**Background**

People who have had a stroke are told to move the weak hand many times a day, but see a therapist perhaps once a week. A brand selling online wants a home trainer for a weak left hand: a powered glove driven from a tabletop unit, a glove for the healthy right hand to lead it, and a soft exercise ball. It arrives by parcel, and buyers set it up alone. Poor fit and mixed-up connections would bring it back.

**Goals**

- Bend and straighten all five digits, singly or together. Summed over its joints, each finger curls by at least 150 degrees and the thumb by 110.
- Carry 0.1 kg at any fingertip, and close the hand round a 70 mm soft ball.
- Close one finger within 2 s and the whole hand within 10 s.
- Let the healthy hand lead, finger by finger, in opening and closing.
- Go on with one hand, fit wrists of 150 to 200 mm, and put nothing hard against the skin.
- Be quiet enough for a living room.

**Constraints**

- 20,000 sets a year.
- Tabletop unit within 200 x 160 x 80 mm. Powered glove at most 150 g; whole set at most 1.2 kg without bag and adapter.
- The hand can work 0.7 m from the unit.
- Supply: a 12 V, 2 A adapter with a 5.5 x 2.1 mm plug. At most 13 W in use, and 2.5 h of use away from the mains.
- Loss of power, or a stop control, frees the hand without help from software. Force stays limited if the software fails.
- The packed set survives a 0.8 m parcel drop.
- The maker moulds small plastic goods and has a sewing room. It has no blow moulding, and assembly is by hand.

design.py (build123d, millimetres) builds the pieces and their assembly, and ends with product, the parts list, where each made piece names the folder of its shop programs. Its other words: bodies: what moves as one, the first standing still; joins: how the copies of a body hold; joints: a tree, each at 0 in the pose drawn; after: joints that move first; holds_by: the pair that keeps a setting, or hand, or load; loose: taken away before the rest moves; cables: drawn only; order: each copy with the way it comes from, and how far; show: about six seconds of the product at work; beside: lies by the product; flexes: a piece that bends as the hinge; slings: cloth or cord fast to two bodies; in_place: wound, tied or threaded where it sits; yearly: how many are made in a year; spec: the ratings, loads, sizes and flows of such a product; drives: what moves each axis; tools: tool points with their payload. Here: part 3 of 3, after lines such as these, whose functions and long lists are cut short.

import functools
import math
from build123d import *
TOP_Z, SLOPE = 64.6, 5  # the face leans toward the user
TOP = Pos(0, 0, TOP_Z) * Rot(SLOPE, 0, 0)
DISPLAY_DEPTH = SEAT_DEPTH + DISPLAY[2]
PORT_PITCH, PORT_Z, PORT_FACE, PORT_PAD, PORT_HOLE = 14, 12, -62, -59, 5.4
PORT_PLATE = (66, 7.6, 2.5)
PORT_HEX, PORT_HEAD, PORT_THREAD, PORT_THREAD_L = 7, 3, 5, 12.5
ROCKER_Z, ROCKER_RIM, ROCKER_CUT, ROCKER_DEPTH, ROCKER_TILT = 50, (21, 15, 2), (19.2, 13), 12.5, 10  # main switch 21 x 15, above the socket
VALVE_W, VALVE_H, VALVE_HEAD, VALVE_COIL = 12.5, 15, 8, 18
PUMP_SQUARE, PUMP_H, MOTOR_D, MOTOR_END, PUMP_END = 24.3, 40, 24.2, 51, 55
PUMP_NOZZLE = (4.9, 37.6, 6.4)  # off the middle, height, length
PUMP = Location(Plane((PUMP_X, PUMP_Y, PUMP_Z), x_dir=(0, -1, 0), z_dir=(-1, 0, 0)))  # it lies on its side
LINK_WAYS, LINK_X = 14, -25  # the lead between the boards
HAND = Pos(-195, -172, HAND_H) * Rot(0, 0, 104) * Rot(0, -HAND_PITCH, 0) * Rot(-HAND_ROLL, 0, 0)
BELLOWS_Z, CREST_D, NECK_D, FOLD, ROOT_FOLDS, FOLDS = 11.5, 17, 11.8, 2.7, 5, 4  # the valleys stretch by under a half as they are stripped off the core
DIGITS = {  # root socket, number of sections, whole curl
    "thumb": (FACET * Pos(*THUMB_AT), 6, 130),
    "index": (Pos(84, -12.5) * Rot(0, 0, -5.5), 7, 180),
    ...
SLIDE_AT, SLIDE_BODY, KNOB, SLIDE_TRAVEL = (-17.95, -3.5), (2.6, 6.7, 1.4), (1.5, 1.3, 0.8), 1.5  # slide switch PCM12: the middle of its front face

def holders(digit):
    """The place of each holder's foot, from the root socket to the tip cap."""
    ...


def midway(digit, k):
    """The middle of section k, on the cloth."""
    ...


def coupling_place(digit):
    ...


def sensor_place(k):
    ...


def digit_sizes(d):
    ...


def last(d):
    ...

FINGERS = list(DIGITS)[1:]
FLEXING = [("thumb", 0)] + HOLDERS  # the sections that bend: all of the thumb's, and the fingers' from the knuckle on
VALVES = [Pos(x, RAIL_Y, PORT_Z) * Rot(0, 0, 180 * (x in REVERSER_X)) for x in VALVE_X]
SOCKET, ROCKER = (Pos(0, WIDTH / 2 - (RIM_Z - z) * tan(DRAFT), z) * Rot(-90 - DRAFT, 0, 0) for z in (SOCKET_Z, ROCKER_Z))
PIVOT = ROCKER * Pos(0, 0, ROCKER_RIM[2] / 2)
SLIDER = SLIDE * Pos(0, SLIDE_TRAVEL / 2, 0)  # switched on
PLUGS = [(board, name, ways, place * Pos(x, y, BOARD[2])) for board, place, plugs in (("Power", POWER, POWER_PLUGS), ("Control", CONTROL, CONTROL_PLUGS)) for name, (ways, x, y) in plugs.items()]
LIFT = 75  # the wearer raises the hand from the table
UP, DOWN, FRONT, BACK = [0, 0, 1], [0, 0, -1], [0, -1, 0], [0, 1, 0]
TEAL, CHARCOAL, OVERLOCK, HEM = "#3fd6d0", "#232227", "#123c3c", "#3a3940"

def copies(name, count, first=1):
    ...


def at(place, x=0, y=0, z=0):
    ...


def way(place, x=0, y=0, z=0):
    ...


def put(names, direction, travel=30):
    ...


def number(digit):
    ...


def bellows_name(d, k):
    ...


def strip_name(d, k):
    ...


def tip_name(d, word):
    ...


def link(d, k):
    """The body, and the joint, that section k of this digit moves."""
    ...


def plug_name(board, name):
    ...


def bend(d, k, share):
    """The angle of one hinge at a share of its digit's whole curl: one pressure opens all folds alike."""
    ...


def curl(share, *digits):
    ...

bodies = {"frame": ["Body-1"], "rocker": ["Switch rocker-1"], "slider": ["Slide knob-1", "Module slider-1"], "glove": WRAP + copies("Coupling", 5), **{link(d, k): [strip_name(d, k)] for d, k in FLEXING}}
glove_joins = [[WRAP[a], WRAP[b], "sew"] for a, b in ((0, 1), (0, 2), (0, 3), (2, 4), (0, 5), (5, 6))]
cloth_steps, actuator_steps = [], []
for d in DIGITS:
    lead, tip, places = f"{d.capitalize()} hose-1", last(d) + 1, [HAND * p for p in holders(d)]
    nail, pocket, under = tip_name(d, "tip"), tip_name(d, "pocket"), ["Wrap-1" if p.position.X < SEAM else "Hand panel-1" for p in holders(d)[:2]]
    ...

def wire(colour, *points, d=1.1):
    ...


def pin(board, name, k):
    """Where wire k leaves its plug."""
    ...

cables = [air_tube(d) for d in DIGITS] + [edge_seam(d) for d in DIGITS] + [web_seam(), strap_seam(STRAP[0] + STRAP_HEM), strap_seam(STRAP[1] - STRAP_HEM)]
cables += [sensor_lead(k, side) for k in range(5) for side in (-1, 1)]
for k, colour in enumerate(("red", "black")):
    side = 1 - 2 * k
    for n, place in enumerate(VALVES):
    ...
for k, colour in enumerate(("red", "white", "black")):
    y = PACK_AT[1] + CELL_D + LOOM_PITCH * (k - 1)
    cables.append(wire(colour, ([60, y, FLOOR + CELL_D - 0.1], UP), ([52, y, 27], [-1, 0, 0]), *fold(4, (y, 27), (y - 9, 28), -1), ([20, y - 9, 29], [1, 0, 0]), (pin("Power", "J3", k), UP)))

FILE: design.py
for k in range(LINK_WAYS):
    a, b = pin("Power", "J4", k), pin("Control", "J1", k)
    cables.append(wire("grey", (a, DOWN), ([a[0], (a[1] + b[1]) / 2, 32], FRONT), (b, UP)))
for k in range(6):
    b = pin("Control", "J2", k)
    cables.append(wire("grey", ([b[0], 0, TOP_Z - DISPLAY_DEPTH], DOWN), ([b[0], 0, b[2]], DOWN), ([b[0], b[1] / 2, b[2] + b[1] / 2], FRONT), (b, UP), d=0.9))


def made(folder, material, finish, **more):
    return {"folder": folder, "material": material, "finish": finish, **more}


def bought(name, material, finish, grams, **more):
    return {"bought": name, "material": material, "finish": finish, "grams": grams, **more}


def family(folders, *what, **more):
    return {f.replace("_", " ").capitalize(): made(f, *what, **more) for f in folders}


SWITCH_NAME, SLIDE_SWITCH_NAME = "snap-in rocker switch KCD1-101, 1-pole, 6 A", "slide switch PCM12, 1-pole, 0.3 A, 1.5 mm travel"
PUMP_NAME = "diaphragm air pump 12 V 5 W, 5 L/min, +130 to -60 kPa"
FACE_UP, HAND_UP, WRISTWARD = way(TOP, z=1), way(HAND, z=1), way(HAND, -1)
product = {
    "name": "Pneumatic hand rehabilitation glove",
    "yearly": 20000,
    "pieces": {
        "Body": made("body", "ABS", "#35c9c9 plastic"),
        "Frame": made("frame", "ABS", "#18181c plastic"),
        **family(("trim", "rim"), "ABS", "chrome"),
        "Lens": made("lens", "acrylic", "#202226 clear"),
        "Display": bought("segment LCD 112 x 70 with backlight and touch keys, 5 V 0.3 W, 3.3 V logic", "LCD module in a plastic bezel", "#343848 plastic", 75),
        "Foot": {"bought": "FOOT 10x3"},
        "Case screw": {"bought": "TAPPING 2.9x13"},
        "Screw": {"bought": "TAPPING 2.9x9.5"},
        "Board screw": {"bought": "TAPPING 2.2x6.5"},
        "Module screw": {"bought": "TAPPING 1.7x8"},
        "Washer": {"bought": "ISO7089 M3"},
        "Spacer": bought("brass spacer 3.2 x 4.5 x 3", "brass", "brass", 0.2),
        "Port plate": made("port_plate", "ABS", "#b4b8bc plastic"),
        "Port": made("port", "brass C360", "nickel", threads=[{"male": True, "d": PORT_THREAD, "pitch": 0.8, "from": [0, 0, -2], "to": [0, 0, -PORT_THREAD_L]}]),
        "Port nut": {"bought": "ISO7040 M5"},
        "Power socket": {"bought": "JACK 5.5x2.1"},
        "Socket nut": {"bought": "ISO4035 M8x1"},
        "Switch housing": bought(SWITCH_NAME, "PA6", "black plastic", 3.2),
        "Switch rocker": bought(SWITCH_NAME, "PA6", "black plastic", 1),
        "Loudspeaker": bought("film-cone voice loudspeaker, 40 mm, 32 ohm, 0.5 W", "zinc steel", "zinc steel", 11),
        "Valve": bought("miniature solenoid air valve 3/2, 12 V 1 W", "steel", "zinc steel", 16),
        "Silencer": bought("push-on silencer for a 3 mm nozzle, open-cell foam", "foam", "#d8d8d0 foam", 0.1),
        "O-ring": {"bought": "ORING 4x1"},
        **family(("air_rail", "rail_lid"), "ABS", "#e8e4d8 plastic"),
        "Relief valve": bought("spring relief valve 120 kPa, shut up to 110 kPa, 4 mm stem", "ABS", "#c0281e plastic", 1),
        "Vacuum valve": bought("spring vacuum relief valve 45 kPa, 4 mm stem", "ABS", "#2a62c9 plastic", 1),
        **{name: bought("silicone hose 3.5 x 6", "silicone", "#e4e8ea rubber", grams) for name, grams in (("Pressure hose", 1.2), ("Suction hose", 1.1))},
        "Finger hose": bought("silicone hose 3 x 6", "silicone", "#e4e8ea rubber", 0.4),
        "Sensor hose": bought("silicone hose 2.5 x 5", "silicone", "#e4e8ea rubber", 2.6),
        "Pump head": bought(PUMP_NAME, "PA6-GF30", "#efe9d4 plastic", 25),
        "Pump motor": bought(PUMP_NAME, "steel", "zinc steel", 46),
        "Pump sleeve": made("pump_sleeve", "rubber EPDM", "black rubber"),
        "Battery": bought("lithium battery pack 3 x 18650, 11.1 V 3500 mAh, with protection board and thermistor", "lithium cells in shrink sleeve", "#2a62c9 plastic", 150),
        "Battery pad": made("battery_pad", "foam", "#303030 foam"),
        "Battery plate": made("battery_plate", "galvanised steel DX51D", "zinc steel"),
        **family(("control_board", "power_board", "module_board"), "FR4", "green"),
        "Pressure sensor": bought("pressure sensor XGZP6859D, -100 to 200 kPa, 5 V", "PPS-GF40", "black plastic", 0.5),
        **{f"Plug {n} way": bought(f"JST PH header and plug, {n} way, 2 A", "PA6", "white plastic", round(0.12 * n, 1)) for _, _, n, _ in PLUGS},
        # The cloth is neoprene faced with knit, loop-faced on the wrap. The teal kind stretches: a digit's width of it gives a quarter of its length at 4 N,
        # and at a third its facing comes taut and bears the bellows' whole push
        **family(("wrap", "wrist_strap"), "fabric", f"{CHARCOAL} fabric"),
        "Binding": bought("elastic binding tape 5 x 1", "fabric", f"{CHARCOAL} fabric", 0.6),
        **{name: bought("sew-on hook tape", "fabric", "black fabric", grams) for name, grams in (("Palm hook tape", 0.5), ("Strap hook tape", 0.2))},
        **family(("hand_panel", "finger_tip", "thumb_tip", "finger_pocket", "thumb_pocket", "finger_loop"), "fabric", f"{TEAL} fabric"),
        **family(("knuckle_strip", "edge_strip", "straight_strip", "thumb_strip"), "fabric", f"{TEAL} fabric", flexible=True),
        **{name: made(folder, "fabric", f"{CHARCOAL} fabric", flexible=True) for name, folder in (("Root strip", "root_strip"), ("Wrap strip", "edge_strip"))},
        "Seam thread": bought("polyester sewing thread, tex 40", "fabric", "black fabric", 0.1),
        # Polyurethane, Shore 80 A
        **family(("root_bellows", "straight_bellows", "tip_bellows"), "TPU", "#141416 plastic", flexible=True),
        **family(("holder", "holder_foot", "tip_cap", "root_socket"), "ABS", "#2a2a2e plastic"),
        **{f"{d.capitalize()} hose": bought("rubber hose 3.5 x 6", "rubber", "#2c2c30 rubber", 0.9) for d in DIGITS},
        "Coupling": made("coupling", "ABS", "#c8ccd0 plastic"),
        "Knitted glove": bought("seamless knitted glove with ribbed cuff, right hand", "fabric", "#474658 fabric", 22),
        **family(("sensor_block", "sensor_anchor"), "ABS", "#26282c plastic"),
        "Pull sensor": bought("sprung pull switch 6 mm, 3 V 10 mA", "ABS", "#55565c plastic", 1),
        **family(("module_base", "module_lid", "module_slider"), "ABS", "#dfe0e4 plastic"),
        "Slide switch": bought(SLIDE_SWITCH_NAME, "steel", "zinc steel", 0.1),
        "Slide knob": bought(SLIDE_SWITCH_NAME, "PA6", "black plastic", 0.01),
        "Light guide": bought("light guide, stem 2 x 4, head 2.8", "PC", "#f4f6f8 clear", 0.02),
        "Module face": made("module_face", "PET", "#1e1f22 plastic"),
        "Module key": made("module_key", "rubber NBR", "#1e1f22 rubber"),
        "Module cell": bought("lithium polymer pouch cell 401230, 3.7 V, 110 mAh, with protection board and thermistor", "foil pouch, lithium polymer", "silver foil", 3),
        "Ball": bought("spiked massage ball 70 mm", "PVC", "#08a5e6 plastic", 38),
    },
    "bodies": bodies,
    "joins": glove_joins + [
        *[[name, "Frame-1", "glue"] for name in ("Trim-1", "Rim-1", "Lens-1", "Display-1")],
        *[[name, "Body-1", "glue"] for name in ("Loudspeaker-1", *copies("Foot", 4))],
        *[[f"Finger hose-{k}", f"{other}-{k}", "press"] for k in range(1, 6) for other in ("Valve", "Port")],
        *[[name, other, "press"] for name, valve_name in (("Pressure hose-1", "Valve-6"), ("Suction hose-1", "Valve-7")) for other in (valve_name, "Pump head-1")],
        ["Switch housing-1", "Body-1", "snap"], ["Silencer-1", "Valve-6", "press"], ["Silencer-2", "Valve-7", "press"],
        ["Rail lid-1", "Air rail-1", "weld"], *[[name, "Rail lid-1", "glue"] for name in ("Relief valve-1", "Vacuum valve-1")],
        ["Sensor hose-1", "Rail lid-1", "press"], ["Sensor hose-1", "Pressure sensor-1", "press"],
        ["Pump sleeve-1", "Pump head-1", "press"], ["Battery pad-1", "Battery plate-1", "glue"], ["Pressure sensor-1", "Control board-1", "solder"],
        *[[plug_name(board, name), f"{board} board-1", "solder"] for board, name, _, _ in PLUGS],
        *[[f"{name}-{k}", other, how] for k in range(1, 6) for name in ("Sensor block", "Sensor anchor") for other, how in (("Knitted glove-1", "sew"), (f"Pull sensor-{k}", "glue"))],
        ["Module base-1", "Knitted glove-1", "glue"], ["Module face-1", "Module lid-1", "glue"], ["Module key-1", "Module lid-1", "glue"], ["Module cell-1", "Module base-1", "glue"],
        ["Light guide-1", "Module lid-1", "glue"], ["Slide switch-1", "Module board-1", "solder"],
    ],
    "joints": [{"name": "lift", "type": "slide", "on": "frame", "moves": "glove", "at": at(HAND), "axis": UP, "range": [0, LIFT], "loose": True},
               {"name": "switch", "type": "hinge", "on": "frame", "moves": "rocker", "at": at(PIVOT), "axis": way(PIVOT, y=1), "range": [-2 * ROCKER_TILT, 0], "holds_by": ["Switch rocker-1", "Switch housing-1"]},
               {"name": "module switch", "type": "slide", "on": "frame", "moves": "slider", "at": at(SLIDER), "axis": way(SLIDER, y=1), "range": [-SLIDE_TRAVEL, 0], "holds_by": ["Slide knob-1", "Slide switch-1"]}] + [
        {"name": link(d, k), "type": "hinge", "on": link(d, k - 1), "moves": link(d, k), "at": at(HAND * midway(d, k), z=-digit_sizes(d)[1]), "axis": way(HAND * midway(d, k), y=1),
         "range": [bend(d, k, 0), bend(d, k, 1)], "flexes": strip_name(d, k), "after": {"lift": LIFT}} for d, k in FLEXING],
    "slings": [[bellows_name(d, k), link(d, k - 1), link(d, k)] for d, k in FLEXING] + [[tip_name(d, "pocket"), link(d, last(d) - 1), link(d, last(d))] for d in DIGITS],

    # Torque: the folds push with about 150 mm2, 20.5 above the finger's axis. At full curl the relief valve's 120 kPa leaves 0.19 N m over their own stiffness, and 0.15 over the cloth's too, or 0.12 at the 110 kPa up to which the valve stays shut;
    # they swell by 1 mm. The vacuum valve's 45 kPa straightens with 0.12 at least; the folds would dent at 58 kPa when fully drawn out, and at 100 when straight
    "drives": [{"joint": link(d, k), "by": [bellows_name(d, k), strip_name(d, k)], "rated": 0.12, "peak": 0.165, "speed": 30} for d, k in FLEXING],
    "tools": [{"on": f"Tip cap-{number(d)}", "at": at(HAND * holders(d)[-1]), "payload_kg": 0.1} for d in DIGITS],
    "cables": cables,
    "beside": ["Knitted glove-1", "Ball-1"],
    "order": [
        {"put": ["Body-1"]}, put(copies("Foot", 4), DOWN, 5), put("Port plate-1", FRONT), put(copies("Port", 5), FRONT), put(copies("Port nut", 5), BACK, 15),
        put("Loudspeaker-1", [1, 0, 0.2], 15), put(copies("Finger hose", 5), BACK, 12),
        {"put": copies("Valve", 5), "path": [[0, 8, 0], [0, 0, 70]]},
        {"group": "pump", "steps": [{"put": ["Pump head-1", "Pump motor-1"]}, put("Pump sleeve-1", BACK), put(["Pressure hose-1", "Suction hose-1"], FRONT, 8), put(copies("Valve", 2, 6), FRONT, 10), put(copies("Silencer", 2), FRONT, 8)]},
        put("@pump", UP, 70), put(copies("Spacer", 2), UP, 60), put(copies("Washer", 2), UP, 60), put(copies("Screw", 2, 5), UP, 60), put(copies("O-ring", 7), UP, 50),
        {"group": "rail", "steps": [{"put": ["Air rail-1"]}, put("Rail lid-1", UP), put(["Relief valve-1", "Vacuum valve-1"], UP)]},
        put("@rail", UP, 50), put(copies("Screw", 4), UP, 50), put("Sensor hose-1", UP), put("Battery-1", UP, 70),
        {"group": "clamp", "steps": [{"put": ["Battery plate-1"]}, put("Battery pad-1", DOWN)]}, put("@clamp", UP, 50), put(copies("Screw", 2, 7), UP, 50),
        put("Power socket-1", way(SOCKET, z=1)), put("Socket nut-1", way(SOCKET, z=-1), 15), put(["Switch housing-1", "Switch rocker-1"], way(ROCKER, z=1)),
        *[{"group": b, "steps": [{"put": [f"{b} board-1"]}, put([plug_name(b, name) for board, name, _, _ in PLUGS if board == b] + ["Pressure sensor-1"] * (b == "Control"), DOWN, 10)]} for b in ("Control", "Power")],
        {"group": "top", "steps": [{"put": ["Frame-1"]}, put("Display-1", FACE_UP), put("Lens-1", FACE_UP), put("Rim-1", FACE_UP), put("Trim-1", DOWN, 50),
                                   put("@Control", DOWN), put("@Power", DOWN), put(copies("Board screw", 8), DOWN)]},
        put("@top", UP, 60), put(copies("Case screw", 4), DOWN, 60),
        put("Wrap-1", UP), put("Palm hook tape-1", WRISTWARD, 70), {"group": "strap", "steps": [{"put": ["Wrist strap-1"]}, put("Strap hook tape-1", HAND_UP, 5)]},
        put("@strap", WRISTWARD, 40), put("Binding-1", WRISTWARD, 15), put("Hand panel-1", HAND_UP),
        {"put": ["Seam thread-1"], "in_place": "threaded"}, *cloth_steps, *actuator_steps,
        put("Knitted glove-1", UP),
        *[step for k in range(5) for step in (
            {"group": f"sensor {k + 1}", "steps": [{"put": [f"Pull sensor-{k + 1}"]}, put(f"Sensor block-{k + 1}", way(sensor_place(k), -1), 20), put(f"Sensor anchor-{k + 1}", way(sensor_place(k), 1), 10)]}, put(f"@sensor {k + 1}", UP))],
        {"group": "module top", "steps": [{"put": ["Module lid-1"]}, put("Module key-1", DOWN), put("Light guide-1", UP), put("Module face-1", UP)]},
        {"group": "module board", "steps": [{"put": ["Module board-1"]}, put(["Slide switch-1", "Slide knob-1"], UP, 10)]},
        {"group": "module", "steps": [{"put": ["Module base-1"]}, put("Module cell-1", UP), put("@module board", UP), put("Module slider-1", UP), put("@module top", UP), put(copies("Module screw", 2), DOWN)]}, put("@module", UP),
        put("Ball-1", UP),
    ],
    "show": [
        {"move": {"lift": LIFT}, "seconds": 0.8}, {"move": curl(0, *DIGITS), "seconds": 0.6}, {"move": {**curl(0.9, *FINGERS), **curl(0.3, "thumb")}, "seconds": 1.4}, {"move": curl(0, *DIGITS), "seconds": 1.2},
        {"move": {**curl(0.4, "index"), **curl(0.5, "thumb")}, "seconds": 1}, {"move": {link(d, k): 0 for d, k in FLEXING}, "seconds": 0.8}, {"move": {"lift": 0}, "seconds": 0.7},
    ],
    "spec": {
        "grams": 1050,
        "volts": 12, "watts": 13, "run_hours": 2.5,
        "flows": [{"of": "air", "bar": 1, "in": at(HAND * coupling_place(d), -6), "out": at(HAND * holders(d)[-1], 0, 0, BELLOWS_Z), "bore": 1} for d in DIGITS]
        + [{"of": "air", "bar": 1, "in": at(place, 0, -VALVE_HEAD / 2 - 2), "out": [place.position.X, PORT_FACE - PORT_PLATE[2] - PORT_HEAD - 4, PORT_Z], "bore": 1.5} for place in VALVES[:5]]
        + [{"of": "air", "bar": 1, "in": at(VALVES[5], z=VALVE_H / 2), "out": at(place, z=VALVE_H / 2), "bore": 1.5} for place in (VALVES[0], VALVES[4])]
        + [{"of": "air", "bar": 1, "in": at(PUMP, PUMP_SQUARE + 2, side * PUMP_NOZZLE[0], PUMP_NOZZLE[1]), "out": at(place, 0, -VALVE_HEAD / 2 - 2), "bore": 1.5} for side, place in zip((1, -1), VALVES[5:])],
        "loads": [{"in": name, "bar": 1.2} for name in ("Air rail-1", "Root socket-1", "Straight bellows-1")],
    },
}
